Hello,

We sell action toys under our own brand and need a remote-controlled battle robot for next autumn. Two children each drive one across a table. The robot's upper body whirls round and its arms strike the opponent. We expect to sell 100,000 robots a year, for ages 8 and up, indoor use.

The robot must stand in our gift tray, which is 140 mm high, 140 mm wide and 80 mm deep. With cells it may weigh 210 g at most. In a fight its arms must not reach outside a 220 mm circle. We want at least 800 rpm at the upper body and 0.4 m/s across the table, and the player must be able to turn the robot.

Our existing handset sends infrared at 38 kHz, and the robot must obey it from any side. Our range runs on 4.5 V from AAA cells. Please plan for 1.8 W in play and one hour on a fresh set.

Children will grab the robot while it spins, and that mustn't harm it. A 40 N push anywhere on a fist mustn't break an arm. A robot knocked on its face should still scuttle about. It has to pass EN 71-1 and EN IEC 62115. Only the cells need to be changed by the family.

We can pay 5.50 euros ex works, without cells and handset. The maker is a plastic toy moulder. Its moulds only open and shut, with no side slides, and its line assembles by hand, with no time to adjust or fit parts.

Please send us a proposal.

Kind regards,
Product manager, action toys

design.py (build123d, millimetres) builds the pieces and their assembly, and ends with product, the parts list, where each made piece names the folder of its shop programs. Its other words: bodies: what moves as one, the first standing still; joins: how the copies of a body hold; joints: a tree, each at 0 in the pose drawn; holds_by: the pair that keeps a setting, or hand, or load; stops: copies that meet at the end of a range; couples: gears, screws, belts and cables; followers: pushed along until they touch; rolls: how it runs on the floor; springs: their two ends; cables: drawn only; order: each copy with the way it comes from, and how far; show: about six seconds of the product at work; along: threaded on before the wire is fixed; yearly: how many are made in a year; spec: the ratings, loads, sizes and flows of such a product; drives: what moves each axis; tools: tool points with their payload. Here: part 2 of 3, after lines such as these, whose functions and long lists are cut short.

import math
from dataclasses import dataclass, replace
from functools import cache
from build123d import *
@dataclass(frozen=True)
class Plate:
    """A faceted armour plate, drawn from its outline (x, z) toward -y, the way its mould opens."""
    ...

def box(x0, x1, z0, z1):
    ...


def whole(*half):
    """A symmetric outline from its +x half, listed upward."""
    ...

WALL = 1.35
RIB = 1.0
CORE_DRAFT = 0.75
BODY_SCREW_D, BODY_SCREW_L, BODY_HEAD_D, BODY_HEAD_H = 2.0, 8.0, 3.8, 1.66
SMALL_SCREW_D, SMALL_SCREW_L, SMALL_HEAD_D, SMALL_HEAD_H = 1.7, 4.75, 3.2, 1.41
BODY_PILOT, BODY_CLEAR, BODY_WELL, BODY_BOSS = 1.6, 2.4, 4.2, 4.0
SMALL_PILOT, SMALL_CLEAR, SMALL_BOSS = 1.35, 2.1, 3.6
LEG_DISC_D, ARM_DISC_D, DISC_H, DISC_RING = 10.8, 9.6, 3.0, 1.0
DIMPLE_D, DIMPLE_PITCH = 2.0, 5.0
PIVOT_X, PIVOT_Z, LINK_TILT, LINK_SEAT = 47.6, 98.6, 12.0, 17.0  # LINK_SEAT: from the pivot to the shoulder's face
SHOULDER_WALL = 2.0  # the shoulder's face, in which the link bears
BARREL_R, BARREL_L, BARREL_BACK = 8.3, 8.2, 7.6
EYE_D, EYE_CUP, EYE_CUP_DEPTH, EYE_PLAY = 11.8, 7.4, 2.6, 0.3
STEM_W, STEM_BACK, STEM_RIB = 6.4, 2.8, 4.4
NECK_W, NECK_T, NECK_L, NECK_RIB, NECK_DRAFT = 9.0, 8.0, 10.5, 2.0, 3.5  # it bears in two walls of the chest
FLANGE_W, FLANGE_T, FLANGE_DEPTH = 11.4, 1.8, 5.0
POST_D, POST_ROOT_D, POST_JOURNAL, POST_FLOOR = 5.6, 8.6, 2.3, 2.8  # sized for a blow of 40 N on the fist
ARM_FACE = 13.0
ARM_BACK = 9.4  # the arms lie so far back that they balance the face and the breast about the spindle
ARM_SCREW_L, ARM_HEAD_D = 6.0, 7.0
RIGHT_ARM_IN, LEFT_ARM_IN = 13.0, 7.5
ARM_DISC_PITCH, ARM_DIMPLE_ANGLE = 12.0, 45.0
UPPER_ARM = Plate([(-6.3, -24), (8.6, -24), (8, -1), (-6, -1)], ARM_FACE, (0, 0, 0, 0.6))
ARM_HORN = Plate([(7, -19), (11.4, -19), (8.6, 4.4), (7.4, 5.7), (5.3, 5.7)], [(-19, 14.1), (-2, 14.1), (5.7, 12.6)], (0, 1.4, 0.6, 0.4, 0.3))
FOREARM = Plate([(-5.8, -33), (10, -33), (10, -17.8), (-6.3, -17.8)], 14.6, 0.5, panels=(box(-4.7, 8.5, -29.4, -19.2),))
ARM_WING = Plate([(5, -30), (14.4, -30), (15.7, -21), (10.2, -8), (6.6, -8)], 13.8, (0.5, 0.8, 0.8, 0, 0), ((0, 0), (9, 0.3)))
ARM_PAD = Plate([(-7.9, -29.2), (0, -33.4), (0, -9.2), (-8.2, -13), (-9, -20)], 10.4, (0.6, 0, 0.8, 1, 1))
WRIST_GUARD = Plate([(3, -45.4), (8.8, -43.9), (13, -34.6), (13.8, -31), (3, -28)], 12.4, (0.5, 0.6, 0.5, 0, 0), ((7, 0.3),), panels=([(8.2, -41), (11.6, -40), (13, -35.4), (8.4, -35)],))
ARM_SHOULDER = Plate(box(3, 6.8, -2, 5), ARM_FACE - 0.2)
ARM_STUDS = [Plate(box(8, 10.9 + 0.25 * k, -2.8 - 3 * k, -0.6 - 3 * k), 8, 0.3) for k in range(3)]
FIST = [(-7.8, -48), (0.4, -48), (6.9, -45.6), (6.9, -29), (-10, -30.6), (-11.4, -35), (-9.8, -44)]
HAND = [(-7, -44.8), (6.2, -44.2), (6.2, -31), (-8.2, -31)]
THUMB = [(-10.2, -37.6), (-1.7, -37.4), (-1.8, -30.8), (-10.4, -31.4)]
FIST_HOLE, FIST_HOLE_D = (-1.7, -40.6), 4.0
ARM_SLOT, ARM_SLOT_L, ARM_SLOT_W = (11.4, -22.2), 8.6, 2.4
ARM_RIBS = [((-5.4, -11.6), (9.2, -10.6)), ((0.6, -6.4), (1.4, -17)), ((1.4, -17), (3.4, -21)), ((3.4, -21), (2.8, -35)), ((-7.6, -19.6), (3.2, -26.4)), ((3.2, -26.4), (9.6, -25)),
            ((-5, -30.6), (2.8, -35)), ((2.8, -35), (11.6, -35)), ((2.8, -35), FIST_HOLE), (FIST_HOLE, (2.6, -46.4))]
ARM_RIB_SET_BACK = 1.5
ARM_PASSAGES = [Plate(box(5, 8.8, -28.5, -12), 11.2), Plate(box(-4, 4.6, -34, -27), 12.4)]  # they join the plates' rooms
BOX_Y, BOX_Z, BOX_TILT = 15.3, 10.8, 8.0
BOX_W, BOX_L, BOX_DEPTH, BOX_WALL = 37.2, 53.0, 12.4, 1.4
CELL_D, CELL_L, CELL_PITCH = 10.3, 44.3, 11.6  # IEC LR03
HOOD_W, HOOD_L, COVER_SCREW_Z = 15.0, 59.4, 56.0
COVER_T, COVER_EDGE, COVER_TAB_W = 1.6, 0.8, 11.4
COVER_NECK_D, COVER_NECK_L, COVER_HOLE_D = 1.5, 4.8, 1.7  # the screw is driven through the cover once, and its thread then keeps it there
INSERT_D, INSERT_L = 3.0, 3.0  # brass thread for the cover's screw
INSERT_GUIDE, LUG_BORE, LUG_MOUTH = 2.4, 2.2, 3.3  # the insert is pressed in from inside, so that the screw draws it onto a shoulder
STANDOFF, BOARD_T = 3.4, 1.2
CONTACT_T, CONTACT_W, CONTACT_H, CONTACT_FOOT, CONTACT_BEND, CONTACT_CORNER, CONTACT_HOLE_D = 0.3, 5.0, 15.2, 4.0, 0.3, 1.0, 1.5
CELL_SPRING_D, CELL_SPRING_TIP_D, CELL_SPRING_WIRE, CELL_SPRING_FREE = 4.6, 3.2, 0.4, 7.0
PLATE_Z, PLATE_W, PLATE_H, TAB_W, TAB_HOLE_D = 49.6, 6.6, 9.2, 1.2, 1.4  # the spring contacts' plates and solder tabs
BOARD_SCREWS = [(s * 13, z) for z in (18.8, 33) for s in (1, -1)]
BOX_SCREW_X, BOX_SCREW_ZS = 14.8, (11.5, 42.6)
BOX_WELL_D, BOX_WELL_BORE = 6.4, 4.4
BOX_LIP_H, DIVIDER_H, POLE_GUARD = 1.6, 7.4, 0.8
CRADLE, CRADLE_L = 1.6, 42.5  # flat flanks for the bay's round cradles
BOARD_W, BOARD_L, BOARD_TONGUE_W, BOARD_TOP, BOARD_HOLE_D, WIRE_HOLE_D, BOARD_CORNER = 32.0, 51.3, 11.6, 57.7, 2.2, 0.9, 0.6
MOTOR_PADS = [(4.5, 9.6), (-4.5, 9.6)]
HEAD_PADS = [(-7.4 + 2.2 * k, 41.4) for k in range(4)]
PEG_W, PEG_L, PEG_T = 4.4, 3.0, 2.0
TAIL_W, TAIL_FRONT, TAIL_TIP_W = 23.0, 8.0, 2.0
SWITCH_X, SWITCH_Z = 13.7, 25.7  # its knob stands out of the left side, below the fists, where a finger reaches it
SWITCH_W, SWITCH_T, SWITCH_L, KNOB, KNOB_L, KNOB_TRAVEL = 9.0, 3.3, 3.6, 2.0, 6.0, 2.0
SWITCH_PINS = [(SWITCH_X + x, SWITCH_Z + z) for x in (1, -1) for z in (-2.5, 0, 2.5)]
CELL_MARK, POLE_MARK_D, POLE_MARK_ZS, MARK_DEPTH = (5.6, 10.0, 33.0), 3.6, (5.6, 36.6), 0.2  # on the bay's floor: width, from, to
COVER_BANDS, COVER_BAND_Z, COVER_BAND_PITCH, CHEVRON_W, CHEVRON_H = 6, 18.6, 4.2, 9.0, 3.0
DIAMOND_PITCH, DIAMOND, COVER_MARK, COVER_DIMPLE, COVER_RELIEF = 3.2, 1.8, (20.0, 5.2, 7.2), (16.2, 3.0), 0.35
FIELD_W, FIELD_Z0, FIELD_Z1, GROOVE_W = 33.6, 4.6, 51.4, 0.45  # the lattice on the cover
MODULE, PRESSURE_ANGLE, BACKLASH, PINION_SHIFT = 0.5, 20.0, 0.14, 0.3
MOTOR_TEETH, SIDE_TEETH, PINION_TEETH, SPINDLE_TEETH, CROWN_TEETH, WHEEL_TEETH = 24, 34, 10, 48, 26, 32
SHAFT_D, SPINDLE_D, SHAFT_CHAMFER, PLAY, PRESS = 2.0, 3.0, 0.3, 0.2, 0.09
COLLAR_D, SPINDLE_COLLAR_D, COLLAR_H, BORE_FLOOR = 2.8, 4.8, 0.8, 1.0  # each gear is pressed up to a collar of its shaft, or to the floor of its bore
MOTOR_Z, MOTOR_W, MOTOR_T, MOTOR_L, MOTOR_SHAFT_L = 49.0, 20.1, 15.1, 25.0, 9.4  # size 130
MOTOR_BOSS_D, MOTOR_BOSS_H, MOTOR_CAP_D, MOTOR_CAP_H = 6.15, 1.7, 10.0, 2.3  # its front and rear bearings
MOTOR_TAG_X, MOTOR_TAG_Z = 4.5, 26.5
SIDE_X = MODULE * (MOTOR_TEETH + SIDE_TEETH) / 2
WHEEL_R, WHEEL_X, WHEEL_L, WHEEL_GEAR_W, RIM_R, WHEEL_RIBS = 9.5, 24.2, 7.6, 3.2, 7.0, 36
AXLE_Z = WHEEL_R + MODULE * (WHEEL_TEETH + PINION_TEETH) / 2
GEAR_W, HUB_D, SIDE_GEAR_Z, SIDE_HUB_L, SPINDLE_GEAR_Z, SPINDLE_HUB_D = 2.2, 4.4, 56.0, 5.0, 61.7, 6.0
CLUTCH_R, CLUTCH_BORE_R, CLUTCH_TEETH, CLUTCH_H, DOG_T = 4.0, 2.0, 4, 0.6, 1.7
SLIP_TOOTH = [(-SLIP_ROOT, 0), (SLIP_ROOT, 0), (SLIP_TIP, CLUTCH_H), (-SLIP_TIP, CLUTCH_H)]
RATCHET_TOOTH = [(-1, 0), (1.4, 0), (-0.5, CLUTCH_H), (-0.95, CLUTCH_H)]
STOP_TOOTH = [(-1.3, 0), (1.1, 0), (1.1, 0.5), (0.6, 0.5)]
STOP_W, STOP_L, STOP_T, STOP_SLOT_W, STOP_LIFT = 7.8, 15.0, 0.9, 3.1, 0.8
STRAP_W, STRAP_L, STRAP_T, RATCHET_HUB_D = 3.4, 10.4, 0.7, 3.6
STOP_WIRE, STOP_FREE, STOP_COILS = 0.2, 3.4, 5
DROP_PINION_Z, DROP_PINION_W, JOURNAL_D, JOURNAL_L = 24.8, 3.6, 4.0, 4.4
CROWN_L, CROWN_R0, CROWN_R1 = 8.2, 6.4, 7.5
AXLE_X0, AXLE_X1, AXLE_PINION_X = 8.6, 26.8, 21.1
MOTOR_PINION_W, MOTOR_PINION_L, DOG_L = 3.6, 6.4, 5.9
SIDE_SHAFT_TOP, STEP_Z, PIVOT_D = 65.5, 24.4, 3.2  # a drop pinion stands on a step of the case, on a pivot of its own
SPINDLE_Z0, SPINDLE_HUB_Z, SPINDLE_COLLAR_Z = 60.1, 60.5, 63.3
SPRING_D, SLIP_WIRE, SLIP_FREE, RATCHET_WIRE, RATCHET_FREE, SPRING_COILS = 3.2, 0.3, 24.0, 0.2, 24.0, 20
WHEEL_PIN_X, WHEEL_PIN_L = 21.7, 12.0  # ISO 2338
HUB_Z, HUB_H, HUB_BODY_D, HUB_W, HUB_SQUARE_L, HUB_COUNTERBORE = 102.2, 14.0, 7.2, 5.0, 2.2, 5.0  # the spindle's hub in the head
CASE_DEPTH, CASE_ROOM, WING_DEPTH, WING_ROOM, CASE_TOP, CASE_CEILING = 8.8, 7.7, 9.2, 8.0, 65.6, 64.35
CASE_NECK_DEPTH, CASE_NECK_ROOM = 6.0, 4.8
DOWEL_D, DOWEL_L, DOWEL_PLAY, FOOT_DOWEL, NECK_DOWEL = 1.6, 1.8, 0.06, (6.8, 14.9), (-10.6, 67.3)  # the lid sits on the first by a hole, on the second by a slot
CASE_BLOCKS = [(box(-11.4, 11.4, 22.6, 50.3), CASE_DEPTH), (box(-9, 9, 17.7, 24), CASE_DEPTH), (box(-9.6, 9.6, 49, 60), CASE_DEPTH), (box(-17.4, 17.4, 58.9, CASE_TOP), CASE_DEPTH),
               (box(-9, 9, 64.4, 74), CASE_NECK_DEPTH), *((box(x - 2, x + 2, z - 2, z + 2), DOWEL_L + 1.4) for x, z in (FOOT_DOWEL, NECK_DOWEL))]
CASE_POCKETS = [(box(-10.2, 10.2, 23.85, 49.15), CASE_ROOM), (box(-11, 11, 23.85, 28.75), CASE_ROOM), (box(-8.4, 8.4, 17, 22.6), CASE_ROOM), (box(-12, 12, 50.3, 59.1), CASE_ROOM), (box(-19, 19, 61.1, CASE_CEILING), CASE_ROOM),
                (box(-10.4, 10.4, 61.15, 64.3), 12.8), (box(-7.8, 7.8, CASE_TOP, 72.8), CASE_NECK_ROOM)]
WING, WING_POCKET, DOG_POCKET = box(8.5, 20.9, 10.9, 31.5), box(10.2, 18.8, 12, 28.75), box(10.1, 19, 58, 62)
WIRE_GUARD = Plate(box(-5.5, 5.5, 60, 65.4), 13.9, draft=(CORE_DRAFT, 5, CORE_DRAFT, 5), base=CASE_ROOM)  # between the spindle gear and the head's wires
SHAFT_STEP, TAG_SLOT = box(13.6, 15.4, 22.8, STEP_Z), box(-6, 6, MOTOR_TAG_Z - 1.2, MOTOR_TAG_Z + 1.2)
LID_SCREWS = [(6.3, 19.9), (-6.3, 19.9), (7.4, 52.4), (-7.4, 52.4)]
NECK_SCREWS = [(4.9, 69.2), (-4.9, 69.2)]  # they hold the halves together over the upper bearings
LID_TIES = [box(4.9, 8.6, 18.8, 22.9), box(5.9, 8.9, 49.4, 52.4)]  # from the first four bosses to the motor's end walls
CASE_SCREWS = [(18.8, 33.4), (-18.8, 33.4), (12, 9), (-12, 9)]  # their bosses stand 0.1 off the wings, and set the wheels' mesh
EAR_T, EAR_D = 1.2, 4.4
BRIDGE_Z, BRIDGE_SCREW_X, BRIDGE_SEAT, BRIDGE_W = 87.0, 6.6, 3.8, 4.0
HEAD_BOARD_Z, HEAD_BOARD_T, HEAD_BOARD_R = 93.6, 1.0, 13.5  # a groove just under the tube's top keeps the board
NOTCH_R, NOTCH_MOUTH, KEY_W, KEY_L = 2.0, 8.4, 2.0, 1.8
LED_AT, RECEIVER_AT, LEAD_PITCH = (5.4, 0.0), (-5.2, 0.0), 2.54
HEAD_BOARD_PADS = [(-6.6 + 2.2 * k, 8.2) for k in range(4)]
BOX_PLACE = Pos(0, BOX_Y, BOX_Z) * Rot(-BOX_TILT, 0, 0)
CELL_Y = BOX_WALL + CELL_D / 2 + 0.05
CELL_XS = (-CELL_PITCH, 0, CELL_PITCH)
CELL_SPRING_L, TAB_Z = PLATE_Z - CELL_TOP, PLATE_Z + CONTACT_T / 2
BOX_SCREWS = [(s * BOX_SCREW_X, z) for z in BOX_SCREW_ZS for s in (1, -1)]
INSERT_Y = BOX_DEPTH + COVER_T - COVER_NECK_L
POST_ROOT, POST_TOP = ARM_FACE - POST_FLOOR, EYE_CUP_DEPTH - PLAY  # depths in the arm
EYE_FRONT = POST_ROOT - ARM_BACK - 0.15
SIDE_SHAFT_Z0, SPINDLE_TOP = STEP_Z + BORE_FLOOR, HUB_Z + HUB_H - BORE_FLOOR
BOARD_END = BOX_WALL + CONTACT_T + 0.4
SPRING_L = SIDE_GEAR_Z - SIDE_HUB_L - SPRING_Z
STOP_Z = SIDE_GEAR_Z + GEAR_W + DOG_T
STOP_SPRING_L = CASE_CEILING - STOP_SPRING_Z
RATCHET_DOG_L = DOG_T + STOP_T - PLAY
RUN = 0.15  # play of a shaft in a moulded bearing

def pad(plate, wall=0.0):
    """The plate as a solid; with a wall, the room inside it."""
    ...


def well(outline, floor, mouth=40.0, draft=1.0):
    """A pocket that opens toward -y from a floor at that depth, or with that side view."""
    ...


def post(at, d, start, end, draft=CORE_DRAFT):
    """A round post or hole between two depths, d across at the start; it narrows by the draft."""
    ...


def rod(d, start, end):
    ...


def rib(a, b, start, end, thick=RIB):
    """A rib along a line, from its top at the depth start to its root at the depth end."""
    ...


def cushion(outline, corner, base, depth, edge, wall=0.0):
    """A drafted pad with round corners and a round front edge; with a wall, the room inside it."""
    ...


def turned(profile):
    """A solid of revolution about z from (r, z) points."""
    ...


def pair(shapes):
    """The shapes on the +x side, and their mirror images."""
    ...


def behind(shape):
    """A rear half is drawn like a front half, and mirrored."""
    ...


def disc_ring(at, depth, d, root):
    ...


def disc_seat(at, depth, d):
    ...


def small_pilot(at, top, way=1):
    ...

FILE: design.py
def arm_post(play=0.0):
    """Thick at its root, where a blow bends it, and thin under the screw's head; with play, the bore that it runs in."""
    tip, root = (POST_D + play) / 2, (POST_ROOT_D + play) / 2
    profile = [(0, POST_TOP), (tip - 0.3, POST_TOP), (tip, POST_TOP + 0.3)] if not play else [(0, EYE_CUP_DEPTH), (tip, EYE_CUP_DEPTH)]
    profile += [(tip + 0.02, POST_TOP + POST_JOURNAL), (root, POST_ROOT - POST_JOURNAL), (root + 0.02, POST_ROOT - 0.6), (root + 0.42, POST_ROOT), (root + 0.42, POST_ROOT + 0.5), (0, POST_ROOT + 0.5)]
    return turned(profile).rotate(Axis.X, 90)


def eye_bore():
    return Pos(0, ARM_BACK, 0) * arm_post(EYE_PLAY)


def make_shoulder_link():
    """Origin on the eye's axis, +x outward. A barrel in front and a box behind, cored out from the back; its neck and flange lie between the chest halves."""
    inner, outer = 0.15 - LINK_SEAT, 0.15 - LINK_SEAT + BARREL_L
    neck = -LINK_SEAT - SHOULDER_WALL - 0.15
    both_ways = lambda outline, front, back, draft=1.5: [pad(Plate(outline, front, draft=draft)), behind(pad(Plate(outline, back, draft=draft)))]
    with BuildPart() as part:
        with BuildSketch(Plane.XY):
            with BuildLine():
                ThreePointArc((inner, BARREL_R - 0.2), (inner + 3, BARREL_R), (outer, BARREL_R - 1))
                Polyline((outer, BARREL_R - 1), (outer, 0), (inner, 0), (inner, BARREL_R - 0.2))
            make_face()
        revolve(axis=Axis.X)
        add(pad(Plate(box(inner + 0.01, outer - 0.01, -10, 10), 10)), mode=Mode.INTERSECT)
        add(behind(pad(Plate([(inner + 0.01, 0.4 - BARREL_R), (outer - 0.01, 1.2 - BARREL_R), (outer - 0.01, BARREL_R - 1.2), (inner + 0.01, BARREL_R - 0.4)], BARREL_BACK, (0.6, 0, 0.6, 0)))))
        add(both_ways(box(outer - 1, -4, -STEM_W / 2, STEM_W / 2), EYE_FRONT, STEM_BACK))
        add(behind(pad(Plate(box(outer - 1, -4, -STEM_RIB / 2, STEM_RIB / 2), BARREL_BACK))))
        add(both_ways(box(-LINK_SEAT - NECK_L, inner + 1, -NECK_W / 2, NECK_W / 2), NECK_T / 2, NECK_T / 2, NECK_DRAFT))
        add([post((0, 0), EYE_D, 0, EYE_FRONT), post((0, 0), EYE_D, 0, -ARM_BACK)])
        for flange in both_ways(box(neck - FLANGE_T, neck, -FLANGE_W / 2, FLANGE_W / 2), FLANGE_DEPTH, FLANGE_DEPTH):
            add(flange)
        slots = [well(box(1.4 - LINK_SEAT - NECK_L, inner - 0.2, z, z + (NECK_W - 3 * NECK_RIB) / 2), 1, 8) for z in (NECK_RIB / 2, NECK_RIB - NECK_W / 2)]
        add(slots + [behind(slot) for slot in slots] + link_pockets() + [eye_bore()], mode=Mode.SUBTRACT)
    return part.part


def link_pockets():
    x0, x1 = 1.7 - LINK_SEAT, BARREL_L - LINK_SEAT - 1.4
    pocket = behind(well(box(x0, x1, STEM_RIB / 2, 5.4), [(0.8, -6), (5.4, -3.6)], BARREL_BACK + 1))
    return [pocket, pocket.mirror(Plane.XY), post((0, 0), EYE_CUP, EYE_CUP_DEPTH - ARM_BACK, -ARM_BACK - 1, -1)]


# Arms

ARM_PLATES = [UPPER_ARM, FOREARM, ARM_WING, ARM_PAD, WRIST_GUARD]


def slot(width, start, end, draft):
    with BuildPart() as part:
        with BuildSketch(Plane.XZ.offset(start)):
            with Locations(ARM_SLOT):
                SlotOverall(ARM_SLOT_L - ARM_SLOT_W + width, width, rotation=90)
        extrude(amount=end - start, taper=draft)
    return part.part


@cache
def arm_skin():
    discs = [(0, 0), (0, -ARM_DISC_PITCH)]
    with BuildPart() as skin:
        add([pad(plate) for plate in ARM_PLATES + [ARM_HORN, ARM_SHOULDER] + ARM_STUDS] + [post((0, 0), 12.5, 0, ARM_FACE, 1.5)])
        add([cushion(FIST, 3.2, 0, 13.6, 2.2), cushion(HAND, 2.4, 12, 14.8, 0.8), cushion(THUMB, 2, 11, 15.6, 1.2)])
        add([disc_ring(at, ARM_FACE, ARM_DISC_D - 0.3, ARM_FACE - 0.5) for at in discs])
        add([disc_seat(at, ARM_FACE, ARM_DISC_D) for at in discs], mode=Mode.SUBTRACT)
        add([post(FIST_HOLE, FIST_HOLE_D - 0.2, 0, 17, -0.6), slot(ARM_SLOT_W, 0, 17, -0.6)], mode=Mode.SUBTRACT)
        add(post((0, 0), POST_ROOT_D / 2, ARM_FACE, POST_ROOT + 0.8, 10), mode=Mode.SUBTRACT)  # it cores the post's root, under the disc
    return skin.part


@cache
def make_left_arm():
    """Open and ribbed at the back; its post stands on a thick floor, and runs in the link's eye."""
    with BuildPart() as room:
        add([pad(plate, WALL) for plate in ARM_PLATES] + [cushion(FIST, 3.2, 0, 13.6, 2.2, WALL)] + [pad(plate) for plate in ARM_PASSAGES])
        add(well(box(-10, 10, ARM_RIBS[0][0][1] + 0.5, 10), POST_ROOT), mode=Mode.SUBTRACT)
        add([pad(Plate(box(-8, 5.3, -5, 8), POST_ROOT)), post((0, 0), EYE_D + 0.9, 0, POST_ROOT)])
        add([rib(a, b, ARM_RIB_SET_BACK, 16) for a, b in ARM_RIBS], mode=Mode.SUBTRACT)
        add([post(FIST_HOLE, FIST_HOLE_D + 2, 0.5, 16, -0.6), slot(ARM_SLOT_W + 2, 0, 16, -0.6), arm_post()], mode=Mode.SUBTRACT)
    with BuildPart() as part:
        add(arm_skin())
        add(room.part, mode=Mode.SUBTRACT)
        add(post((0, 0), BODY_PILOT + 0.05, POST_TOP, POST_TOP + ARM_SCREW_L + 1, 0.5), mode=Mode.SUBTRACT)
    return part.part


def make_right_arm():
    with BuildPart() as part:
        add(make_left_arm())
        mirror(about=Plane.YZ, mode=Mode.REPLACE)
    return part.part


def arm_place(side):
    return Pos(side * PIVOT_X, ARM_BACK, PIVOT_Z) * Rot(0, LEFT_ARM_IN if side > 0 else -RIGHT_ARM_IN, 0)


def disc(d):
    """A shallow cup with two dimples; its skirt is glued into a ring."""
    with BuildPart() as part:
        Cylinder(d / 2, DISC_H, align=(Align.CENTER, Align.CENTER, Align.MIN))
        fillet(part.edges().sort_by(Axis.Z)[-1], 0.3)
        with BuildSketch():
            Circle(d / 2 - 1.1)
        extrude(amount=DISC_H - 1.4, taper=2, mode=Mode.SUBTRACT)
        with BuildSketch(Plane.XY.offset(DISC_H)):
            with GridLocations(0, DIMPLE_PITCH, 1, 2):
                Circle(DIMPLE_D / 2)
        extrude(amount=-0.35, taper=25, mode=Mode.SUBTRACT)
    return part.part


def make_leg_disc():
    return disc(LEG_DISC_D)


def make_arm_disc():
    return disc(ARM_DISC_D)


# Battery box, cover, contacts and boards

def lug_outline(width, corner):
    return whole((width / 2, BOX_L - 1), (width / 2, HOOD_L - corner), (width / 2 - corner, HOOD_L))


def band_heights():
    return [COVER_BAND_Z + k * COVER_BAND_PITCH for k in range(COVER_BANDS)]


def pole_marks():
    """On the bay's floor: each cell's outline, and its plus and minus."""
    width, z0, z1 = CELL_MARK
    plus, minus = POLE_MARK_ZS
    with BuildPart() as marks:
        with BuildSketch(Plane.XZ.offset(BOX_WALL - MARK_DEPTH)):
            for x in CELL_XS:
                with Locations((x, (z0 + z1) / 2)):
                    Rectangle(width, z1 - z0)
                with Locations((x, z0)):
                    Rectangle(width / 2, 2.4)
                with Locations((x, plus), (x, minus)):
                    Circle(POLE_MARK_D / 2)
                    Rectangle(POLE_MARK_D - 1.2, 0.6, mode=Mode.SUBTRACT)
                with Locations((x, plus)):
                    Rectangle(0.6, POLE_MARK_D - 1.2, mode=Mode.SUBTRACT)
        extrude(amount=2 * MARK_DEPTH)
    return marks.part


@cache
def bay():
    """The room for the cells, with the contacts' slots and guides, and the cover screw's way to its insert."""
    half = BOX_W / 2 - BOX_WALL
    with BuildPart() as room:
        add(well(box(-half, half, BOX_WALL, BOX_L - BOX_WALL), BOX_WALL, BOX_DEPTH + 1, 0.6))
        add(pair([pad(Plate(box(CELL_PITCH / 2 - 0.55, CELL_PITCH / 2 + 0.55, 0, BOX_L), DIVIDER_H, draft=0.6, base=1))]), mode=Mode.SUBTRACT)
        flanks = [box(x - CRADLE - 0.55, x + CRADLE + 0.55, 0, CRADLE_L) for x in (CELL_PITCH / 2, half + 0.55)]
        add(pair([pad(Plate(outline, BOX_WALL + CRADLE + 0.3, draft=(1, 45, 1, 45), base=BOX_WALL)) for outline in flanks]), mode=Mode.SUBTRACT)
        guards = [x + s * (CONTACT_W / 2 + 0.9) for x in CELL_XS for s in (1, -1)]  # they keep a reversed cell off the plus contact
        add([pad(Plate(box(x - 0.6, x + 0.6, 0, BOX_WALL + POLE_GUARD), BOX_DEPTH - 2, draft=0.6, base=1)) for x in guards], mode=Mode.SUBTRACT)
        guides = [x + s * (PLATE_W / 2 + 0.1) for x in CELL_XS for s in (1, -1)]  # each spring contact's plate slides down the grooves of two
        add([pad(Plate(box(x - 0.9, x + 0.9, PLATE_Z - 1.3, BOX_L), BOX_DEPTH - 1, draft=0.6, base=1)) for x in guides], mode=Mode.SUBTRACT)
        add([well(box(x - PLATE_W / 2 - 0.05, x + PLATE_W / 2 + 0.05, PLATE_Z - PLAY, PLATE_Z + CONTACT_T), BOX_WALL, BOX_DEPTH, 0.5) for x in CELL_XS])
        add([well(box(x - TAB_W / 2 - 0.2, x + TAB_W / 2 + 0.2, PLATE_Z - 0.4, PLATE_Z + 0.6), 0, BOX_WALL, 0) for x in CELL_XS])
        add([well(box(x - CONTACT_W / 2 - 0.15, x + CONTACT_W / 2 + 0.15, BOX_WALL, BOX_WALL + 1), 0, BOX_WALL, 0) for x in CELL_XS] + [pole_marks()])
    at = (0, COVER_SCREW_Z)
    return [room.part, post(at, LUG_MOUTH, BOX_DEPTH, BOX_DEPTH - 1, 35) + post(at, LUG_BORE, BOX_DEPTH, INSERT_Y, 0)]


def insert_seat():
    at, mouth = (0, COVER_SCREW_Z), INSERT_Y - INSERT_L
    return post(at, INSERT_D + 0.3, mouth - INSERT_GUIDE, mouth, 1) + post(at, INSERT_D, mouth, INSERT_Y, 0)


def make_battery_box():
    lug_room = pad(Plate(box(WALL - HOOD_W / 2, HOOD_W / 2 - WALL, BOX_L, HOOD_L - WALL), BOX_DEPTH - WALL, draft=0.6))
    with BuildPart() as part:
        add([well(box(-BOX_W / 2, BOX_W / 2, 0, BOX_L), 0, BOX_DEPTH, 0.6), well(lug_outline(HOOD_W, 0.6), 0, BOX_DEPTH, 0.6)])
        add(lug_room - well(box(-INSERT_D, INSERT_D, BOX_L - 1, HOOD_L), INSERT_Y - INSERT_L - INSERT_GUIDE, draft=0.6), mode=Mode.SUBTRACT)
        add(pair([well(box(BOX_W / 2 - 0.5, BOX_W / 2 + COVER_RELIEF, z + 0.5, z + COVER_BAND_PITCH - 0.5), BOX_DEPTH - 5, BOX_DEPTH, 0.6) for z in band_heights()]))  # grip ribs
        add(well([(-PEG_W / 2 + 1, -PEG_L), (PEG_W / 2 - 1, -PEG_L), (PEG_W / 2, 1 - PEG_L), (PEG_W / 2, 0.5), (-PEG_W / 2, 0.5), (-PEG_W / 2, 1 - PEG_L)], BOX_DEPTH - PEG_T, BOX_DEPTH))
        add([post(at, SMALL_BOSS, -STANDOFF, 0.5, -1) for at in BOARD_SCREWS + BOX_SCREWS])
        inner = BOX_W / 2 - WALL - 0.15
        add(pair([well(box(inner - RIB, inner, 2.8, 7), -BOX_LIP_H, 0.5)]))  # lips that locate it in the collar
        top = BOX_L - WALL - 0.1
        add(pair([well(box(HOOD_W / 2, BOX_SCREW_X, top - BOX_WALL + 0.1, top), -BOX_LIP_H, 0.5)]))  # keys under the collar's top wall, which take a landing on the skid
        add(bay() + [insert_seat()] + [small_pilot(at, -STANDOFF) for at in BOARD_SCREWS + BOX_SCREWS], mode=Mode.SUBTRACT)
        mirror(about=Plane.XZ, mode=Mode.REPLACE)
    return part.part


def tail_window():
    return well(whole((PEG_W / 2 - 1, -PEG_L - 1.4), (PEG_W / 2 + 0.2, -PEG_L + 0.2), (PEG_W / 2 + 0.2, -0.25)), BOX_DEPTH - PEG_T - 0.1, BOX_DEPTH + 4, 0.6)


def chevron(z, half):
    return [(-half, z), (-CHEVRON_W / 2, z), (0, z - CHEVRON_H), (CHEVRON_W / 2, z), (half, z)]


def lattice():
    """The grooves between the diamonds, in a field above the bands and one below them."""
    mark_w, mark_h, mark_z = COVER_MARK
    half, band_top, tab = FIELD_W / 2, COVER_BAND_Z + COVER_BANDS * COVER_BAND_PITCH, COVER_TAB_W / 2 + 0.6
    lower = whole((mark_w / 2 + 1, mark_z + mark_h / 2 + 1), (mark_w / 2 + 1, FIELD_Z0), (half - 3, FIELD_Z0), (half, FIELD_Z0 + 3), *chevron(COVER_BAND_Z - 0.1, half)[:2:-1])
    lower.insert(len(lower) // 2, (0, COVER_BAND_Z - 0.1 - CHEVRON_H))
    upper = chevron(band_top + 0.1, half) + whole((half, FIELD_Z1), (tab + 1, FIELD_Z1), (tab - 2, FIELD_Z1 - 2.8))
    with BuildSketch() as fields:
        for outline in (lower, upper):
            Polygon(*outline, align=None)
    with BuildSketch() as diamonds:
        with Locations(*((i * DIAMOND_PITCH / 2, FIELD_Z0 + j * DIAMOND_PITCH / 2) for i in range(-11, 12) for j in (*range(10), *range(23, 31)) if (i + j) % 2)):
            Rectangle(DIAMOND, DIAMOND, rotation=45)
        add([Face(field.outer_wire().offset_2d(-GROOVE_W, Kind.INTERSECTION)) for field in fields.faces()], mode=Mode.INTERSECT)
    return fields.sketch - [diamond for diamond in diamonds.faces() if diamond.area > DIAMOND ** 2 / 5]


def make_battery_cover():
    """Its tail hooks over the box's peg and is the skid, the robot's third point on the floor."""
    face, tilt = BOX_DEPTH + COVER_T, math.radians(BOX_TILT)
    tip = (face * math.sin(tilt) - BOX_Z) / math.cos(tilt) - 0.04
    tail = lambda top: [box(-TAIL_W / 2, TAIL_W / 2, -2, top), whole((TAIL_TIP_W / 2, tip + 2.2), (7.4, -1.6)), box(-TAIL_TIP_W / 2, TAIL_TIP_W / 2, tip, -5)]
    mark_w, mark_h, mark_z = COVER_MARK
    half, tab = BOX_W / 2 + 0.1 - COVER_EDGE, COVER_TAB_W / 2 - 0.3
    with BuildPart() as part:
        with BuildSketch(Plane.XZ.offset(BOX_DEPTH)):
            with Locations((0, BOX_L / 2)):
                RectangleRounded(BOX_W + 0.3, BOX_L + 0.3, 1.2)
        extrude(amount=COVER_T)
        fillet(part.faces().sort_by(Axis.Y)[0].edges(), COVER_EDGE)
        add([pad(Plate(outline, face, base=BOX_DEPTH)) for outline in tail(1) + [lug_outline(COVER_TAB_W, 1.8)]])
        add([pad(Plate(outline, 2 * BOX_DEPTH - TAIL_FRONT, base=BOX_DEPTH)).mirror(Plane.XZ.offset(BOX_DEPTH)) for outline in tail(-0.2)])
        inner = BOX_W / 2 - BOX_WALL - 0.1
        add(pair([well(box(inner - RIB, inner, 8, BOX_L - 6), BOX_DEPTH - 1.2, BOX_DEPTH + 0.5)]))  # lips
        with BuildSketch(Plane.XZ.offset(face)):
            for z in band_heights():
                Polygon(*chevron(z + 0.5, half), *chevron(z + COVER_BAND_PITCH - 0.5, half)[::-1], align=None)
        extrude(amount=COVER_RELIEF)
        with BuildSketch(Plane.XZ.offset(face)):
            add(lattice())
            with Locations((0, mark_z)):
                Rectangle(mark_w, mark_h)
            with Locations(COVER_DIMPLE, (-COVER_DIMPLE[0], COVER_DIMPLE[1])):
                Circle(0.8)
        extrude(amount=-COVER_RELIEF, mode=Mode.SUBTRACT)
        add(pad(Plate(whole((3.6, BOX_L - 3.6), (tab, BOX_L - 2), (tab, HOOD_L - 2), (3.6, HOOD_L - 0.2)), face + 1.2, 0.3, base=face - 0.5)))
        add([tail_window(), post((0, COVER_SCREW_Z), BODY_WELL + PLAY, face, face + 2, -1), post((0, COVER_SCREW_Z), COVER_HOLE_D, BOX_DEPTH - 1, face + 1, 0)], mode=Mode.SUBTRACT)
        mirror(about=Plane.XZ, mode=Mode.REPLACE)
    return part.part


def make_cell_contact():
    """A strip that lies on z = 0 and runs along +x; its foot, at x = 0, stands up and is soldered to the main board."""
    outer = CONTACT_BEND + CONTACT_T
    with BuildPart() as part:
        with BuildSketch(Plane.XZ) as section:
            Polygon((0, 0), (CONTACT_H, 0), (CONTACT_H, CONTACT_T), (CONTACT_T, CONTACT_T), (CONTACT_T, CONTACT_FOOT), (0, CONTACT_FOOT), align=None)
            fillet(section.vertices().sort_by_distance((0, 0))[0], outer)
            fillet(section.vertices().sort_by_distance((CONTACT_T, CONTACT_T))[0], CONTACT_BEND)
        extrude(amount=CONTACT_W / 2, both=True)
        fillet(part.edges().filter_by(Axis.Z).group_by(Axis.X)[-1], CONTACT_CORNER)
        with BuildSketch():
            with Locations((CONTACT_H / 5, 0)):
                Circle(CONTACT_HOLE_D / 2)  # the die's pilot hole
        extrude(amount=CONTACT_T, mode=Mode.SUBTRACT)
    return part.part

def coil(d, wire, length):
    with BuildPart() as part:
        with BuildSketch():
            Circle(d / 2)
            Circle(d / 2 - wire, mode=Mode.SUBTRACT)
        extrude(amount=length)
    return part.part


def make_stop_spring():
    return coil(SPRING_D, STOP_WIRE, STOP_SPRING_L)


def make_slip_spring():
    return coil(SPRING_D, SLIP_WIRE, SPRING_L)


def make_ratchet_spring():
    return coil(SPRING_D, RATCHET_WIRE, SPRING_L)


def main_board_outline():
    """Notched for the four wells of the battery box's screws."""
    x, reach, half = BOX_SCREW_X - BOX_WELL_D / 2 - 0.5, BOX_WELL_D / 2 + 0.8, BOARD_W / 2
    notches = [point for z in BOX_SCREW_ZS for point in ((half, z - reach), (x + 2, z - reach), (x, z - reach + 2), (x, z + reach - 2), (x + 2, z + reach), (half, z + reach))]
    return whole((half, BOARD_END), *notches, (half, BOARD_L), (BOARD_TONGUE_W / 2, BOARD_L), (BOARD_TONGUE_W / 2, BOARD_TOP))


def make_main_board():
    with BuildPart() as part:
        with BuildSketch() as sketch:
            Polygon(*main_board_outline(), align=None)
            fillet(sketch.vertices(), BOARD_CORNER)
            with Locations(*((x, TAB_Z) for x in CELL_XS)):
                Circle(TAB_HOLE_D / 2, mode=Mode.SUBTRACT)
            with Locations(*BOARD_SCREWS):
                Circle(BOARD_HOLE_D / 2, mode=Mode.SUBTRACT)
            with Locations(*MOTOR_PADS, *HEAD_PADS, *SWITCH_PINS):
                Circle(WIRE_HOLE_D / 2, mode=Mode.SUBTRACT)
        extrude(amount=BOARD_T)
    return part.part


def head_board_outline():
    """Many-sided, with a V notch that passes the spindle and a small one for the tube's key."""
    on_rim = lambda angle: (HEAD_BOARD_R * math.cos(math.radians(angle)), HEAD_BOARD_R * math.sin(math.radians(angle)))
    back = on_rim(75)[1]
    return whole((NOTCH_R / 2, NOTCH_R), (NOTCH_R, NOTCH_R / 2), (NOTCH_R, -1), (NOTCH_MOUTH / 2, -math.sqrt(HEAD_BOARD_R ** 2 - NOTCH_MOUTH ** 2 / 4)),
                 *(on_rim(angle) for angle in range(-45, 76, 30)), (KEY_W / 2 + 0.15, back), (KEY_W / 2 + 0.15, HEAD_BOARD_R - KEY_L))


def leads(at, count):
    return [(at[0], at[1] + (k - (count - 1) / 2) * LEAD_PITCH) for k in range(count)]


def make_head_board():
    with BuildPart() as part:
        with BuildSketch() as sketch:
            Polygon(*head_board_outline(), align=None)
            fillet(sketch.vertices(), BOARD_CORNER)
            with Locations(*HEAD_BOARD_PADS, *leads(LED_AT, 2), *leads(RECEIVER_AT, 3)):
                Circle(WIRE_HOLE_D / 2, mode=Mode.SUBTRACT)
        extrude(amount=HEAD_BOARD_T)
    return part.part


def make_bridge():
    """The cap of the spindle's upper bearing, with room sideways; its wing keeps the wires on the tube's wall."""
    ears = [(s * BRIDGE_SCREW_X, 0) for s in (1, -1)]
    with BuildPart() as part:
        with BuildSketch(Plane.XZ.offset(-BRIDGE_SEAT)):
            Rectangle(2 * BRIDGE_SCREW_X, BRIDGE_W)
            with Locations(*ears):
                Circle(2.6)
            Polygon((-12.4, -2.6), (-BRIDGE_SCREW_X, -2.6), (-BRIDGE_SCREW_X, 2.6), (-9.6, 2.6), (-12.4, -0.6), align=None)
            with Locations(*ears):
                Circle(SMALL_CLEAR / 2, mode=Mode.SUBTRACT)
        extrude(amount=EAR_T)
        with BuildSketch(Plane.XZ.offset(-BRIDGE_SEAT)):
            Rectangle(8, BRIDGE_W - 1.6)
        extrude(amount=BRIDGE_SEAT - 0.05, taper=1)
        with BuildSketch():
            SlotOverall(SPINDLE_D + RUN + 0.7, SPINDLE_D + RUN)
        extrude(amount=BRIDGE_W, both=True, mode=Mode.SUBTRACT)
    return part.part


# Gearbox

@cache
def case_skin(guard=False):
    with BuildPart() as skin:
        add([pad(Plate(outline, depth, draft=CORE_DRAFT)) for outline, depth in CASE_BLOCKS] + pair([pad(Plate(WING, WING_DEPTH, draft=CORE_DRAFT))]))
        if guard:
            add(pad(WIRE_GUARD))
    return skin.part


def case_half(skin, inside=()):
    """Half of the gear case, split in the plane of all shafts; two dowels line the halves up."""
    upright = lambda x, d, z0, z1: rod(d, (x, 0, z0), (x, 0, z1))
    with BuildPart() as room:
        add([pad(Plate(outline, depth, draft=CORE_DRAFT), 0) for outline, depth in CASE_POCKETS])
        add(pair([pad(Plate(WING_POCKET, WING_ROOM, draft=CORE_DRAFT)), pad(Plate(DOG_POCKET, CASE_ROOM, draft=CORE_DRAFT))]))
        add(pair([well(SHAFT_STEP, 0, 9, 0.6)]) + list(inside), mode=Mode.SUBTRACT)
        add(rib((-SIDE_X, STOP_Z + STOP_T + STOP_LIFT), (-SIDE_X, CASE_TOP), CASE_ROOM - 2, CASE_DEPTH), mode=Mode.SUBTRACT)  # over the back stop
    with BuildPart() as half:
        add(skin)
        add(room.part, mode=Mode.SUBTRACT)
        add([upright(0, MOTOR_CAP_D + RUN, MOTOR_Z - MOTOR_L - MOTOR_CAP_H - 0.3, 25), upright(0, MOTOR_BOSS_D + 0.1, MOTOR_Z, MOTOR_Z + 2)], mode=Mode.SUBTRACT)
        add([upright(0, SPINDLE_HUB_D + 0.6, SPINDLE_Z0, 62), upright(0, SPINDLE_D + RUN, 63, 67), upright(0, SPINDLE_D + 0.8, 70, 75)], mode=Mode.SUBTRACT)
        add(pair([upright(SIDE_X, JOURNAL_D + PLAY, 28, 32), upright(SIDE_X, SHAFT_D + RUN, 63, 67)]), mode=Mode.SUBTRACT)
        add(pair([rod(SHAFT_D + RUN, (AXLE_X0 - 0.5, 0, AXLE_Z), (SIDE_X, 0, AXLE_Z)), rod(COLLAR_D + RUN, (SIDE_X + 1, 0, AXLE_Z), (AXLE_X1, 0, AXLE_Z))]), mode=Mode.SUBTRACT)
    return half.part


def ear(at):
    """A lug on the wing, for a screw into the front shell."""
    way = math.copysign(1, AXLE_Z - at[1])
    with BuildPart() as part:
        with BuildSketch(Plane.XZ):
            with Locations(at):
                Circle(EAR_D / 2)
            with Locations((at[0], at[1] + way * 1.4)):
                Rectangle(EAR_D, 2.8)
        extrude(amount=EAR_T)
    return part.part


def boss_cores():
    return [post(at, 2, CASE_DEPTH, CASE_DEPTH - 6.5, 1) for at in LID_SCREWS] + [post(at, 2, CASE_NECK_DEPTH, CASE_NECK_DEPTH - 5, 1) for at in NECK_SCREWS]


def make_gear_case():
    bosses = [(at, CASE_ROOM) for at in LID_SCREWS] + [(at, CASE_NECK_ROOM) for at in NECK_SCREWS]
    with BuildPart() as part:
        add(case_half(case_skin(), pair([well(outline, 0, CASE_DEPTH, 0.6) for outline in LID_TIES])))
        add([ear(at) for at in CASE_SCREWS] + [post(at, SMALL_BOSS, -depth, depth + 0.5, -0.5) for at, depth in bosses])
        add([s for at in (FOOT_DOWEL, NECK_DOWEL) for s in (post(at, DOWEL_D, 0, 0.4 - DOWEL_L, 0), post(at, DOWEL_D, 0.4 - DOWEL_L, -DOWEL_L, 35))])
        add([post(at, SMALL_CLEAR, -1, EAR_T + 1, 0) for at in CASE_SCREWS] + [small_pilot(at, -depth) for at, depth in bosses] + boss_cores(), mode=Mode.SUBTRACT)
    return part.part


def make_gear_lid():
    with BuildPart() as part:
        add(case_half(case_skin(guard=True)))
        add([post(at, SMALL_CLEAR, CASE_ROOM - 1, CASE_DEPTH + 1, 0) for at in LID_SCREWS] + [well(TAG_SLOT, CASE_ROOM - 1, CASE_DEPTH + 1, 0)], mode=Mode.SUBTRACT)
        add([post(at, SMALL_CLEAR, CASE_NECK_ROOM - 1, CASE_NECK_DEPTH + 1, 0) for at in NECK_SCREWS], mode=Mode.SUBTRACT)
        with BuildSketch(Plane.XZ):
            with Locations(FOOT_DOWEL):
                Circle((DOWEL_D + DOWEL_PLAY) / 2)
            with Locations(NECK_DOWEL):
                SlotOverall(DOWEL_D + 0.6, DOWEL_D + DOWEL_PLAY, rotation=90)
        extrude(amount=DOWEL_L + 0.3, mode=Mode.SUBTRACT)
        mirror(about=Plane.XZ, mode=Mode.REPLACE)
    return part.part


def involute(angle):
    return math.tan(angle) - angle


def half_tooth(teeth, shift, r):
    """Half the angle that a tooth spans at radius r."""
    alpha, pitch_r = math.radians(PRESSURE_ANGLE), MODULE * teeth / 2
    thick = MODULE * (math.pi / 2 + 2 * shift * math.tan(alpha)) - BACKLASH / 2
    return thick / (2 * pitch_r) + involute(alpha) - involute(math.acos(min(1, pitch_r * math.cos(alpha) / r)))


def root_r(teeth, shift=0.0):
    return MODULE * (teeth / 2 - 1.25 + shift)


def gear_face(teeth, shift=0.0, gap_on_x=False):
    """An involute spur gear's outline, with a tooth or a gap on the x axis."""
    root, tip = root_r(teeth, shift), MODULE * (teeth / 2 + (0.85 if shift > 0 else 1) + shift)
    start = max(root, MODULE * teeth / 2 * math.cos(math.radians(PRESSURE_ANGLE)))
    edges = []
    for k in range(teeth):
        def point(r, side, ahead=0):
            angle = 2 * math.pi * (k + ahead + gap_on_x / 2) / teeth + side * half_tooth(teeth, shift, r)
            return r * math.cos(angle), r * math.sin(angle)
        for side in (-1, 1):
            edges.append(Edge.make_three_point_arc(*(point(r, side) for r in (start, (start + tip) / 2, tip))))
            if start > root:
                edges.append(Edge.make_line(point(root, side), point(start, side)))
        edges += [Edge.make_line(point(tip, -1), point(tip, 1)), Edge.make_line(point(root, 1), point(root, -1, 1))]
    face = Face(Wire(edges))
    return face if face.normal_at().Z > 0 else -face


def web(outer, inner, depth, z=0.0):
    """The ring that is cored out of a gear, from the face at z."""
    lean = abs(depth) * math.tan(math.radians(2))
    return turned([(inner, z), (outer, z), (outer - lean, z + depth), (inner + lean, z + depth)])


def bore(d, z0, z1):
    """A hole for a shaft, with a lead-in at each end."""
    return turned([(0, z0), (d / 2 + 0.2, z0), (d / 2, z0 + 0.3), (d / 2, z1 - 0.3), (d / 2 + 0.2, z1), (0, z1)])


def floored_bore(d, mouth, end):
    """A hole whose floor stops the shaft, with a lead-in, and a vent through the floor."""
    way = math.copysign(1, end - mouth)
    floor = end - way * BORE_FLOOR
    return turned([(0, mouth), (d / 2 + 0.2, mouth), (d / 2, mouth + way * 0.3), (d / 2, floor), (d / 2 - 0.45, floor), (d / 2 - 0.45, end), (0, end)])


def pinion(teeth, shift, width, hub_d, hub_l, pivot_l=0.0):
    """Teeth from z = 0 up, and a hub above them; with a pivot below them, the bore has a floor."""
    with BuildPart() as part:
        extrude(gear_face(teeth, shift), amount=width)
        with BuildSketch(Plane.XY.offset(width)):
            Circle(hub_d / 2)
        extrude(amount=hub_l, taper=0.6)
        if teeth > 20:
            add(web(root_r(teeth) - 1.1, hub_d / 2, 1.4 - width, width), mode=Mode.SUBTRACT)
        if pivot_l:
            Cylinder(PIVOT_D / 2, pivot_l, align=(Align.CENTER, Align.CENTER, Align.MAX))
        add(floored_bore(SHAFT_D - PRESS, width + hub_l, -pivot_l) if pivot_l else bore(SHAFT_D - PRESS, 0, width + hub_l), mode=Mode.SUBTRACT)
    return part.part


def make_motor_pinion():
    return pinion(MOTOR_TEETH, 0, MOTOR_PINION_W, HUB_D, MOTOR_PINION_L - MOTOR_PINION_W)


def make_drop_pinion():
    """At the foot of a side shaft; its hub is the shaft's lower journal and the spring's seat."""
    return pinion(PINION_TEETH, PINION_SHIFT, DROP_PINION_W, JOURNAL_D, JOURNAL_L, DROP_PINION_Z - STEP_Z)


def make_axle_pinion():
    return pinion(PINION_TEETH, PINION_SHIFT, WHEEL_GEAR_W, JOURNAL_D, AXLE_X1 - AXLE_PINION_X - WHEEL_GEAR_W)


def clutch_teeth(section, z, play=0.0):
    tooth = Face(Wire.make_polygon([(CLUTCH_BORE_R - play, u * (1 + play / 2), z + v * (1 + play)) for u, v in section]))
    return [Solid.extrude(tooth, (CLUTCH_R - CLUTCH_BORE_R - 0.3 + 8 * play, 0, 0)).rotate(Axis.Z, k * 360 / CLUTCH_TEETH) for k in range(CLUTCH_TEETH)]


def side_gear_bore():
    """It is counterbored for the shaft's collar, on which the dog sits."""
    floor = GEAR_W - COLLAR_H - 0.1
    return bore(SHAFT_D + RUN, -SIDE_HUB_L, floor) + rod(COLLAR_D + PLAY, (0, 0, floor), (0, 0, GEAR_W))


def side_gear(section):
    """It runs free on its shaft; the spring under its hub lifts its face teeth into the dog."""
    with BuildPart() as part:
        extrude(gear_face(SIDE_TEETH, gap_on_x=True), amount=GEAR_W)
        with BuildSketch():
            Circle(HUB_D / 2)
        extrude(amount=-SIDE_HUB_L, taper=0.6)
        add(web(root_r(SIDE_TEETH) - 1.1, HUB_D / 2, GEAR_W - 1.3), mode=Mode.SUBTRACT)
        add(clutch_teeth(section, GEAR_W))
        add(side_gear_bore(), mode=Mode.SUBTRACT)
    return part.part


def make_slip_gear():
    return side_gear(SLIP_TOOTH)


def make_ratchet_gear():
    return side_gear(RATCHET_TOOTH)


def dog(section, length, above):
    with BuildPart() as part:
        Cylinder(CLUTCH_R, DOG_T, align=(Align.CENTER, Align.CENTER, Align.MIN))
        add(above)
        add(clutch_teeth(section, 0, 0.08) + [bore(SHAFT_D - PRESS, 0, length)], mode=Mode.SUBTRACT)
    return part.part


def make_slip_dog():
    """Its pinion turns the spindle. Sloped flanks let go both ways at 3.3 N mm: over the 1.7 of running, and under the 5 of the stalled motor, which runs on when the chest is held."""
    return dog(SLIP_TOOTH, DOG_L, Pos(0, 0, DOG_T) * Solid.extrude(gear_face(PINION_TEETH, PINION_SHIFT), (0, 0, DOG_L - DOG_T)))


def make_ratchet_dog():
    """Saw teeth below drive the right wheel forward only; two more on top catch in the back stop."""
    tooth = Face(Wire.make_polygon([(JOURNAL_D / 2 - 0.5, u, DOG_T + v) for u, v in STOP_TOOTH]))
    catches = [Solid.extrude(tooth, (CLUTCH_R - JOURNAL_D / 2 + 0.2, 0, 0)).rotate(Axis.Z, angle) for angle in (90, -90)]
    return dog(RATCHET_TOOTH, RATCHET_DOG_L, [rod(RATCHET_HUB_D, (0, 0, DOG_T), (0, 0, RATCHET_DOG_L)), *catches])


def make_back_stop():
    """A light spring holds it on the ratchet dog, and the case keeps it from turning. In reverse it holds the right wheel, and the robot turns about that foot."""
    with BuildPart() as part:
        with BuildSketch():
            RectangleRounded(STOP_W, STOP_L, 0.4)
            Circle(RATCHET_HUB_D / 2 + PLAY, mode=Mode.SUBTRACT)
            Rectangle(STOP_SLOT_W, 2 * CLUTCH_R + PLAY, mode=Mode.SUBTRACT)
        extrude(amount=STOP_T)
        with BuildSketch(Plane.XY.offset(STOP_T)):  # the spring's seat slides on the shaft, and is narrow to clear the spindle gear
            RectangleRounded(STRAP_W, STRAP_L, 0.4)
            Circle((SHAFT_D + PLAY) / 2, mode=Mode.SUBTRACT)
        extrude(amount=STRAP_T)
    return part.part


def make_spindle_gear():
    """It is pressed up to the spindle's collar, which lies under the gear case's top and takes a pull on the chest."""
    low, high = SPINDLE_HUB_Z - SPINDLE_GEAR_Z, SPINDLE_COLLAR_Z - SPINDLE_GEAR_Z
    with BuildPart() as part:
        extrude(gear_face(SPINDLE_TEETH, -PINION_SHIFT, gap_on_x=True), amount=GEAR_W)
        with BuildSketch():
            Circle(SPINDLE_HUB_D / 2)
        extrude(amount=low, taper=0.6)
        add([web(root_r(SPINDLE_TEETH, -PINION_SHIFT) - 1.1, SPINDLE_HUB_D / 2, 1.3 - GEAR_W, GEAR_W), rod(SPINDLE_HUB_D + 1, (0, 0, high), (0, 0, GEAR_W))], mode=Mode.SUBTRACT)
        add(bore(SPINDLE_D - PRESS, low, high), mode=Mode.SUBTRACT)
    return part.part


def make_crown_gear():
    """Its back is z = 0, and its pinion's axis lies at half its length."""
    axis, base_r = CROWN_L / 2, MODULE * PINION_TEETH / 2 * math.cos(math.radians(PRESSURE_ANGLE))
    tip, root = (axis - MODULE * (PINION_TEETH / 2 + PINION_SHIFT + k) for k in (-1, 1.1))

    def section(r):
        rolling = r * PINION_TEETH / CROWN_TEETH
        half = math.pi * r / CROWN_TEETH - rolling * half_tooth(PINION_TEETH, PINION_SHIFT, rolling) - BACKLASH / 2
        width = lambda z: half - (z - axis + rolling) * math.tan(math.acos(base_r / rolling))
        return Wire.make_polygon([(r, -width(root), root), (r, width(root), root), (r, max(width(tip), 0.1), tip), (r, -max(width(tip), 0.1), tip)])

    with BuildPart() as part:
        Cylinder(CROWN_R1 + 0.1, root, align=(Align.CENTER, Align.CENTER, Align.MIN))
        with BuildSketch():
            Circle(JOURNAL_D / 2)
        extrude(amount=CROWN_L, taper=0.6)
        with PolarLocations(0, CROWN_TEETH, 180 / CROWN_TEETH):
            add(Solid.make_loft([section(CROWN_R0), section(CROWN_R1)], ruled=True))
        add(bore(SHAFT_D - PRESS, 0, CROWN_L), mode=Mode.SUBTRACT)
    return part.part


def make_wheel():
    """It runs free on a pin that the leg shells shut in."""
    with BuildPart() as part:
        extrude(gear_face(WHEEL_TEETH, -PINION_SHIFT, gap_on_x=True), amount=WHEEL_GEAR_W)
        with BuildSketch(Plane.XZ):
            Polygon((0, WHEEL_GEAR_W), (RIM_R, WHEEL_GEAR_W), (RIM_R - 0.04, WHEEL_L - 0.3), (RIM_R - 0.25, WHEEL_L), (0, WHEEL_L), align=None)
        revolve(axis=Axis.Z)
        add([web(RIM_R - 1.3, HUB_D / 2, 1.3 - WHEEL_L, WHEEL_L), bore(SHAFT_D + RUN, 0, WHEEL_L)], mode=Mode.SUBTRACT)
    return part.part


def make_wheel_tyre():
    width = WHEEL_L - WHEEL_GEAR_W - 0.3
    with BuildPart() as part:
        with BuildSketch():
            Circle(WHEEL_R)
            Circle(RIM_R - 0.2, mode=Mode.SUBTRACT)
            with PolarLocations(WHEEL_R + 0.15, WHEEL_RIBS, 180 / WHEEL_RIBS):
                Circle(0.4, mode=Mode.SUBTRACT)
        extrude(amount=width)
    return part.part


def make_spindle_hub():
    """A long sleeve with a square at each end, which the chest halves clamp; its shoulders carry the chest's weight."""
    with BuildPart() as part:
        with BuildSketch(Plane.XY.offset(HUB_H / 2)):
            Circle(HUB_BODY_D / 2)
        extrude(amount=HUB_H / 2 - HUB_SQUARE_L, both=True, taper=0.6)
        with BuildSketch():
            RectangleRounded(HUB_W, HUB_W, 0.6, rotation=45)
        extrude(amount=HUB_H)
        with BuildSketch():
            Circle(SPINDLE_D / 2 + 0.35)
        extrude(amount=HUB_COUNTERBORE, taper=1, mode=Mode.SUBTRACT)
        add(floored_bore(SPINDLE_D - PRESS, HUB_COUNTERBORE, HUB_H), mode=Mode.SUBTRACT)
    return part.part


def shaft_profile(d, length, collar=None):
    """(r, z) points of a chamfered shaft; collar: its diameter, and where it starts and ends."""
    r = d / 2
    step = [(r, collar[1]), (collar[0] / 2, collar[1]), (collar[0] / 2, collar[2]), (r, collar[2])] if collar else []
    return [(0, 0), (r - SHAFT_CHAMFER, 0), (r, SHAFT_CHAMFER), *step, (r, length - SHAFT_CHAMFER), (r - SHAFT_CHAMFER, length), (0, length)]


def shaft(profile):
    with BuildPart() as part:
        with BuildSketch(Plane.XZ):
            Polygon(*profile, align=None)
        revolve(axis=Axis.Z)
    return part.part


SPINDLE_PROFILE = shaft_profile(SPINDLE_D, SPINDLE_TOP - SPINDLE_Z0, (SPINDLE_COLLAR_D, SPINDLE_COLLAR_Z - SPINDLE_Z0, SPINDLE_COLLAR_Z + COLLAR_H - SPINDLE_Z0))
SIDE_COLLAR_Z = SIDE_GEAR_Z + GEAR_W - COLLAR_H - SIDE_SHAFT_Z0
SIDE_SHAFT_PROFILE = shaft_profile(SHAFT_D, SIDE_SHAFT_TOP - SIDE_SHAFT_Z0, (COLLAR_D, SIDE_COLLAR_Z, SIDE_COLLAR_Z + COLLAR_H))
AXLE_PROFILE = shaft_profile(SHAFT_D, AXLE_X1 - AXLE_X0, (COLLAR_D, SIDE_X + CROWN_L / 2 - AXLE_X0, AXLE_PINION_X - AXLE_X0))  # its collar is the outer journal


def make_spindle():
    return shaft(SPINDLE_PROFILE)


def make_side_shaft():
    return shaft(SIDE_SHAFT_PROFILE)


def make_axle():
    return shaft(AXLE_PROFILE)


# Bought parts

def make_wheel_pin():
    return shaft(shaft_profile(SHAFT_D, WHEEL_PIN_L))


def screw(d, length, head_d, head_h, washer_d=0.0):
    """A cross-recessed pan-head tapping screw."""
    with BuildPart() as part:
        with BuildSketch(Plane.XZ):
            Polygon((0, -length), (0.1 * d, -length), (d / 2, 0.8 * d - length), (d / 2, 0), (head_d / 2, 0), (head_d / 2, 0.58 * head_h), (0.34 * head_d, head_h), (0, head_h), align=None)
        revolve(axis=Axis.Z)
        if washer_d:
            Cylinder(washer_d / 2, 0.5, align=(Align.CENTER, Align.CENTER, Align.MIN))
        with BuildSketch(Plane.XY.offset(head_h)):
            Rectangle(0.55 * head_d, 0.12 * head_d)
            Rectangle(0.12 * head_d, 0.55 * head_d)
        extrude(amount=-head_h / 2, mode=Mode.SUBTRACT)
    return part.part


def make_body_screw():
    return screw(BODY_SCREW_D, BODY_SCREW_L, BODY_HEAD_D, BODY_HEAD_H)


def make_small_screw():
    return screw(SMALL_SCREW_D, SMALL_SCREW_L, SMALL_HEAD_D, SMALL_HEAD_H)


def make_shoulder_screw():
    return screw(BODY_SCREW_D, ARM_SCREW_L, BODY_HEAD_D, BODY_HEAD_H, ARM_HEAD_D)


def make_cover_screw():
    """A captive pan-head machine screw: its neck slides in the cover, and its thread stays behind it."""
    with BuildPart() as part:
        add(screw(COVER_NECK_D, BODY_SCREW_L, BODY_HEAD_D, BODY_HEAD_H))
        with Locations((0, 0, -BODY_SCREW_L)):
            Cylinder(BODY_SCREW_D / 2, BODY_SCREW_L - COVER_NECK_L, align=(Align.CENTER, Align.CENTER, Align.MIN))
    return part.part


def make_cover_insert():
    with BuildPart() as part:
        with BuildSketch():
            Circle(INSERT_D / 2)
            Circle(BODY_SCREW_D / 2, mode=Mode.SUBTRACT)
        extrude(amount=-INSERT_L)
    return part.part


def make_spring_contact():
    """The plate of a spring contact, about its cell's axis; its tab runs through the box's floor and the main board."""
    foot, tip = BOX_WALL - CELL_Y, -CELL_Y - STANDOFF - BOARD_T - 1
    with BuildPart() as part:
        with BuildSketch():
            Polygon(*whole((TAB_W / 2, tip), (TAB_W / 2, foot), (PLATE_W / 2, foot), (PLATE_W / 2, foot + PLATE_H)), align=None)
        extrude(amount=CONTACT_T)
    return part.part


def make_cell_spring():
    tip, base = CELL_SPRING_TIP_D / 2, CELL_SPRING_D / 2
    with BuildPart() as part:
        with BuildSketch(Plane.XZ):
            Polygon((tip - CELL_SPRING_WIRE, 0), (tip, 0), (base, CELL_SPRING_L), (base - CELL_SPRING_WIRE, CELL_SPRING_L), align=None)
        revolve(axis=Axis.Z)
    return part.part


def make_motor():
    """Size 130; its front face is z = 0, and its two tags stand out of one flat."""
    with BuildPart() as part:
        with BuildSketch():
            Circle(MOTOR_W / 2)
            Rectangle(MOTOR_W + 1, MOTOR_T, mode=Mode.INTERSECT)
        extrude(amount=-MOTOR_L)
        Cylinder(MOTOR_BOSS_D / 2, 2 * MOTOR_BOSS_H)
        with Locations((0, 0, -MOTOR_L)):
            Cylinder(MOTOR_CAP_D / 2, 2 * MOTOR_CAP_H)
        with Locations(*((x, MOTOR_T / 2, MOTOR_TAG_Z - MOTOR_Z) for x in (MOTOR_TAG_X, -MOTOR_TAG_X))):
            Box(1.6, 4, 0.4)
        Cylinder(SHAFT_D / 2 + 0.02, 4 * MOTOR_L, mode=Mode.SUBTRACT)
    return part.part


def make_motor_rotor():
    with BuildPart() as part:
        with Locations((0, 0, MOTOR_SHAFT_L)):
            Cylinder(SHAFT_D / 2, MOTOR_SHAFT_L + MOTOR_L + MOTOR_CAP_H, align=(Align.CENTER, Align.CENTER, Align.MAX))
    return part.part


def make_cell():
    with BuildPart() as part:
        with BuildSketch(Plane.XZ):
            r = CELL_D / 2
            Polygon((0, 0), (r - 0.4, 0), (r, 0.5), (r, CELL_L - 1.7), (r - 0.4, CELL_L - 1.2), (1.85, CELL_L - 1.2), (1.85, CELL_L), (0, CELL_L), align=None)
        revolve(axis=Axis.Z)
    return part.part


def make_switch():
    """In the main board's coordinates, on its underside; its two poles are wired side by side."""
    with BuildPart() as part:
        with Locations((SWITCH_X, SWITCH_Z, -SWITCH_T / 2)):
            Box(SWITCH_L, SWITCH_W, SWITCH_T)
        with Locations((SWITCH_X + SWITCH_L / 2, SWITCH_Z, -SWITCH_T / 2)):
            Box(3, KNOB + KNOB_TRAVEL, KNOB + 0.1, mode=Mode.SUBTRACT)
        with BuildSketch():
            with Locations(*SWITCH_PINS):
                Circle(0.35)
        extrude(amount=BOARD_T + 0.8)
    return part.part


def make_switch_knob():
    with BuildPart() as part:
        with Locations((SWITCH_X + SWITCH_L / 2 - 1.45, SWITCH_Z + KNOB_TRAVEL / 2, -SWITCH_T / 2)):
            Box(KNOB_L + 1.45, KNOB, KNOB, align=(Align.MIN, Align.CENTER, Align.CENTER))
    return part.part


def lamp(d, height, flange_d, flange_h, count):
    with BuildPart() as part:
        Cylinder(d / 2, height, align=(Align.CENTER, Align.CENTER, Align.MIN))
        fillet(part.edges().sort_by(Axis.Z)[-1], d / 2 - 0.05)
        Cylinder(flange_d / 2, flange_h, align=(Align.CENTER, Align.CENTER, Align.MIN))
        with BuildSketch():
            with Locations(*leads((0, 0), count)):
                Circle(0.35)
        extrude(amount=-HEAD_BOARD_T - 1)
    return part.part


def make_led():
    return lamp(3, 5.2, 3.8, 1, 2)


def make_receiver():
    return lamp(4.8, 6.2, 6, 2, 3)


FROM_BEHIND, FROM_FRONT, ALONG_X = Rot(-90, 0, 0), Rot(90, 0, 0), Rot(0, 90, 0)
BOARD_PLACE = BOX_PLACE * Pos(0, -STANDOFF, 0) * FROM_FRONT
SIDES = (1, -1)  # the robot's left, then its right


def outward(side, x, z):
    return Pos(side * x, 0, z) * Rot(0, 90 * side, 0)


def contact_place(x):
    return BOX_PLACE * Plane((x, -STANDOFF - BOARD_T - CONTACT_T, BOX_WALL), x_dir=(0, 1, 0), z_dir=(0, 0, 1)).location
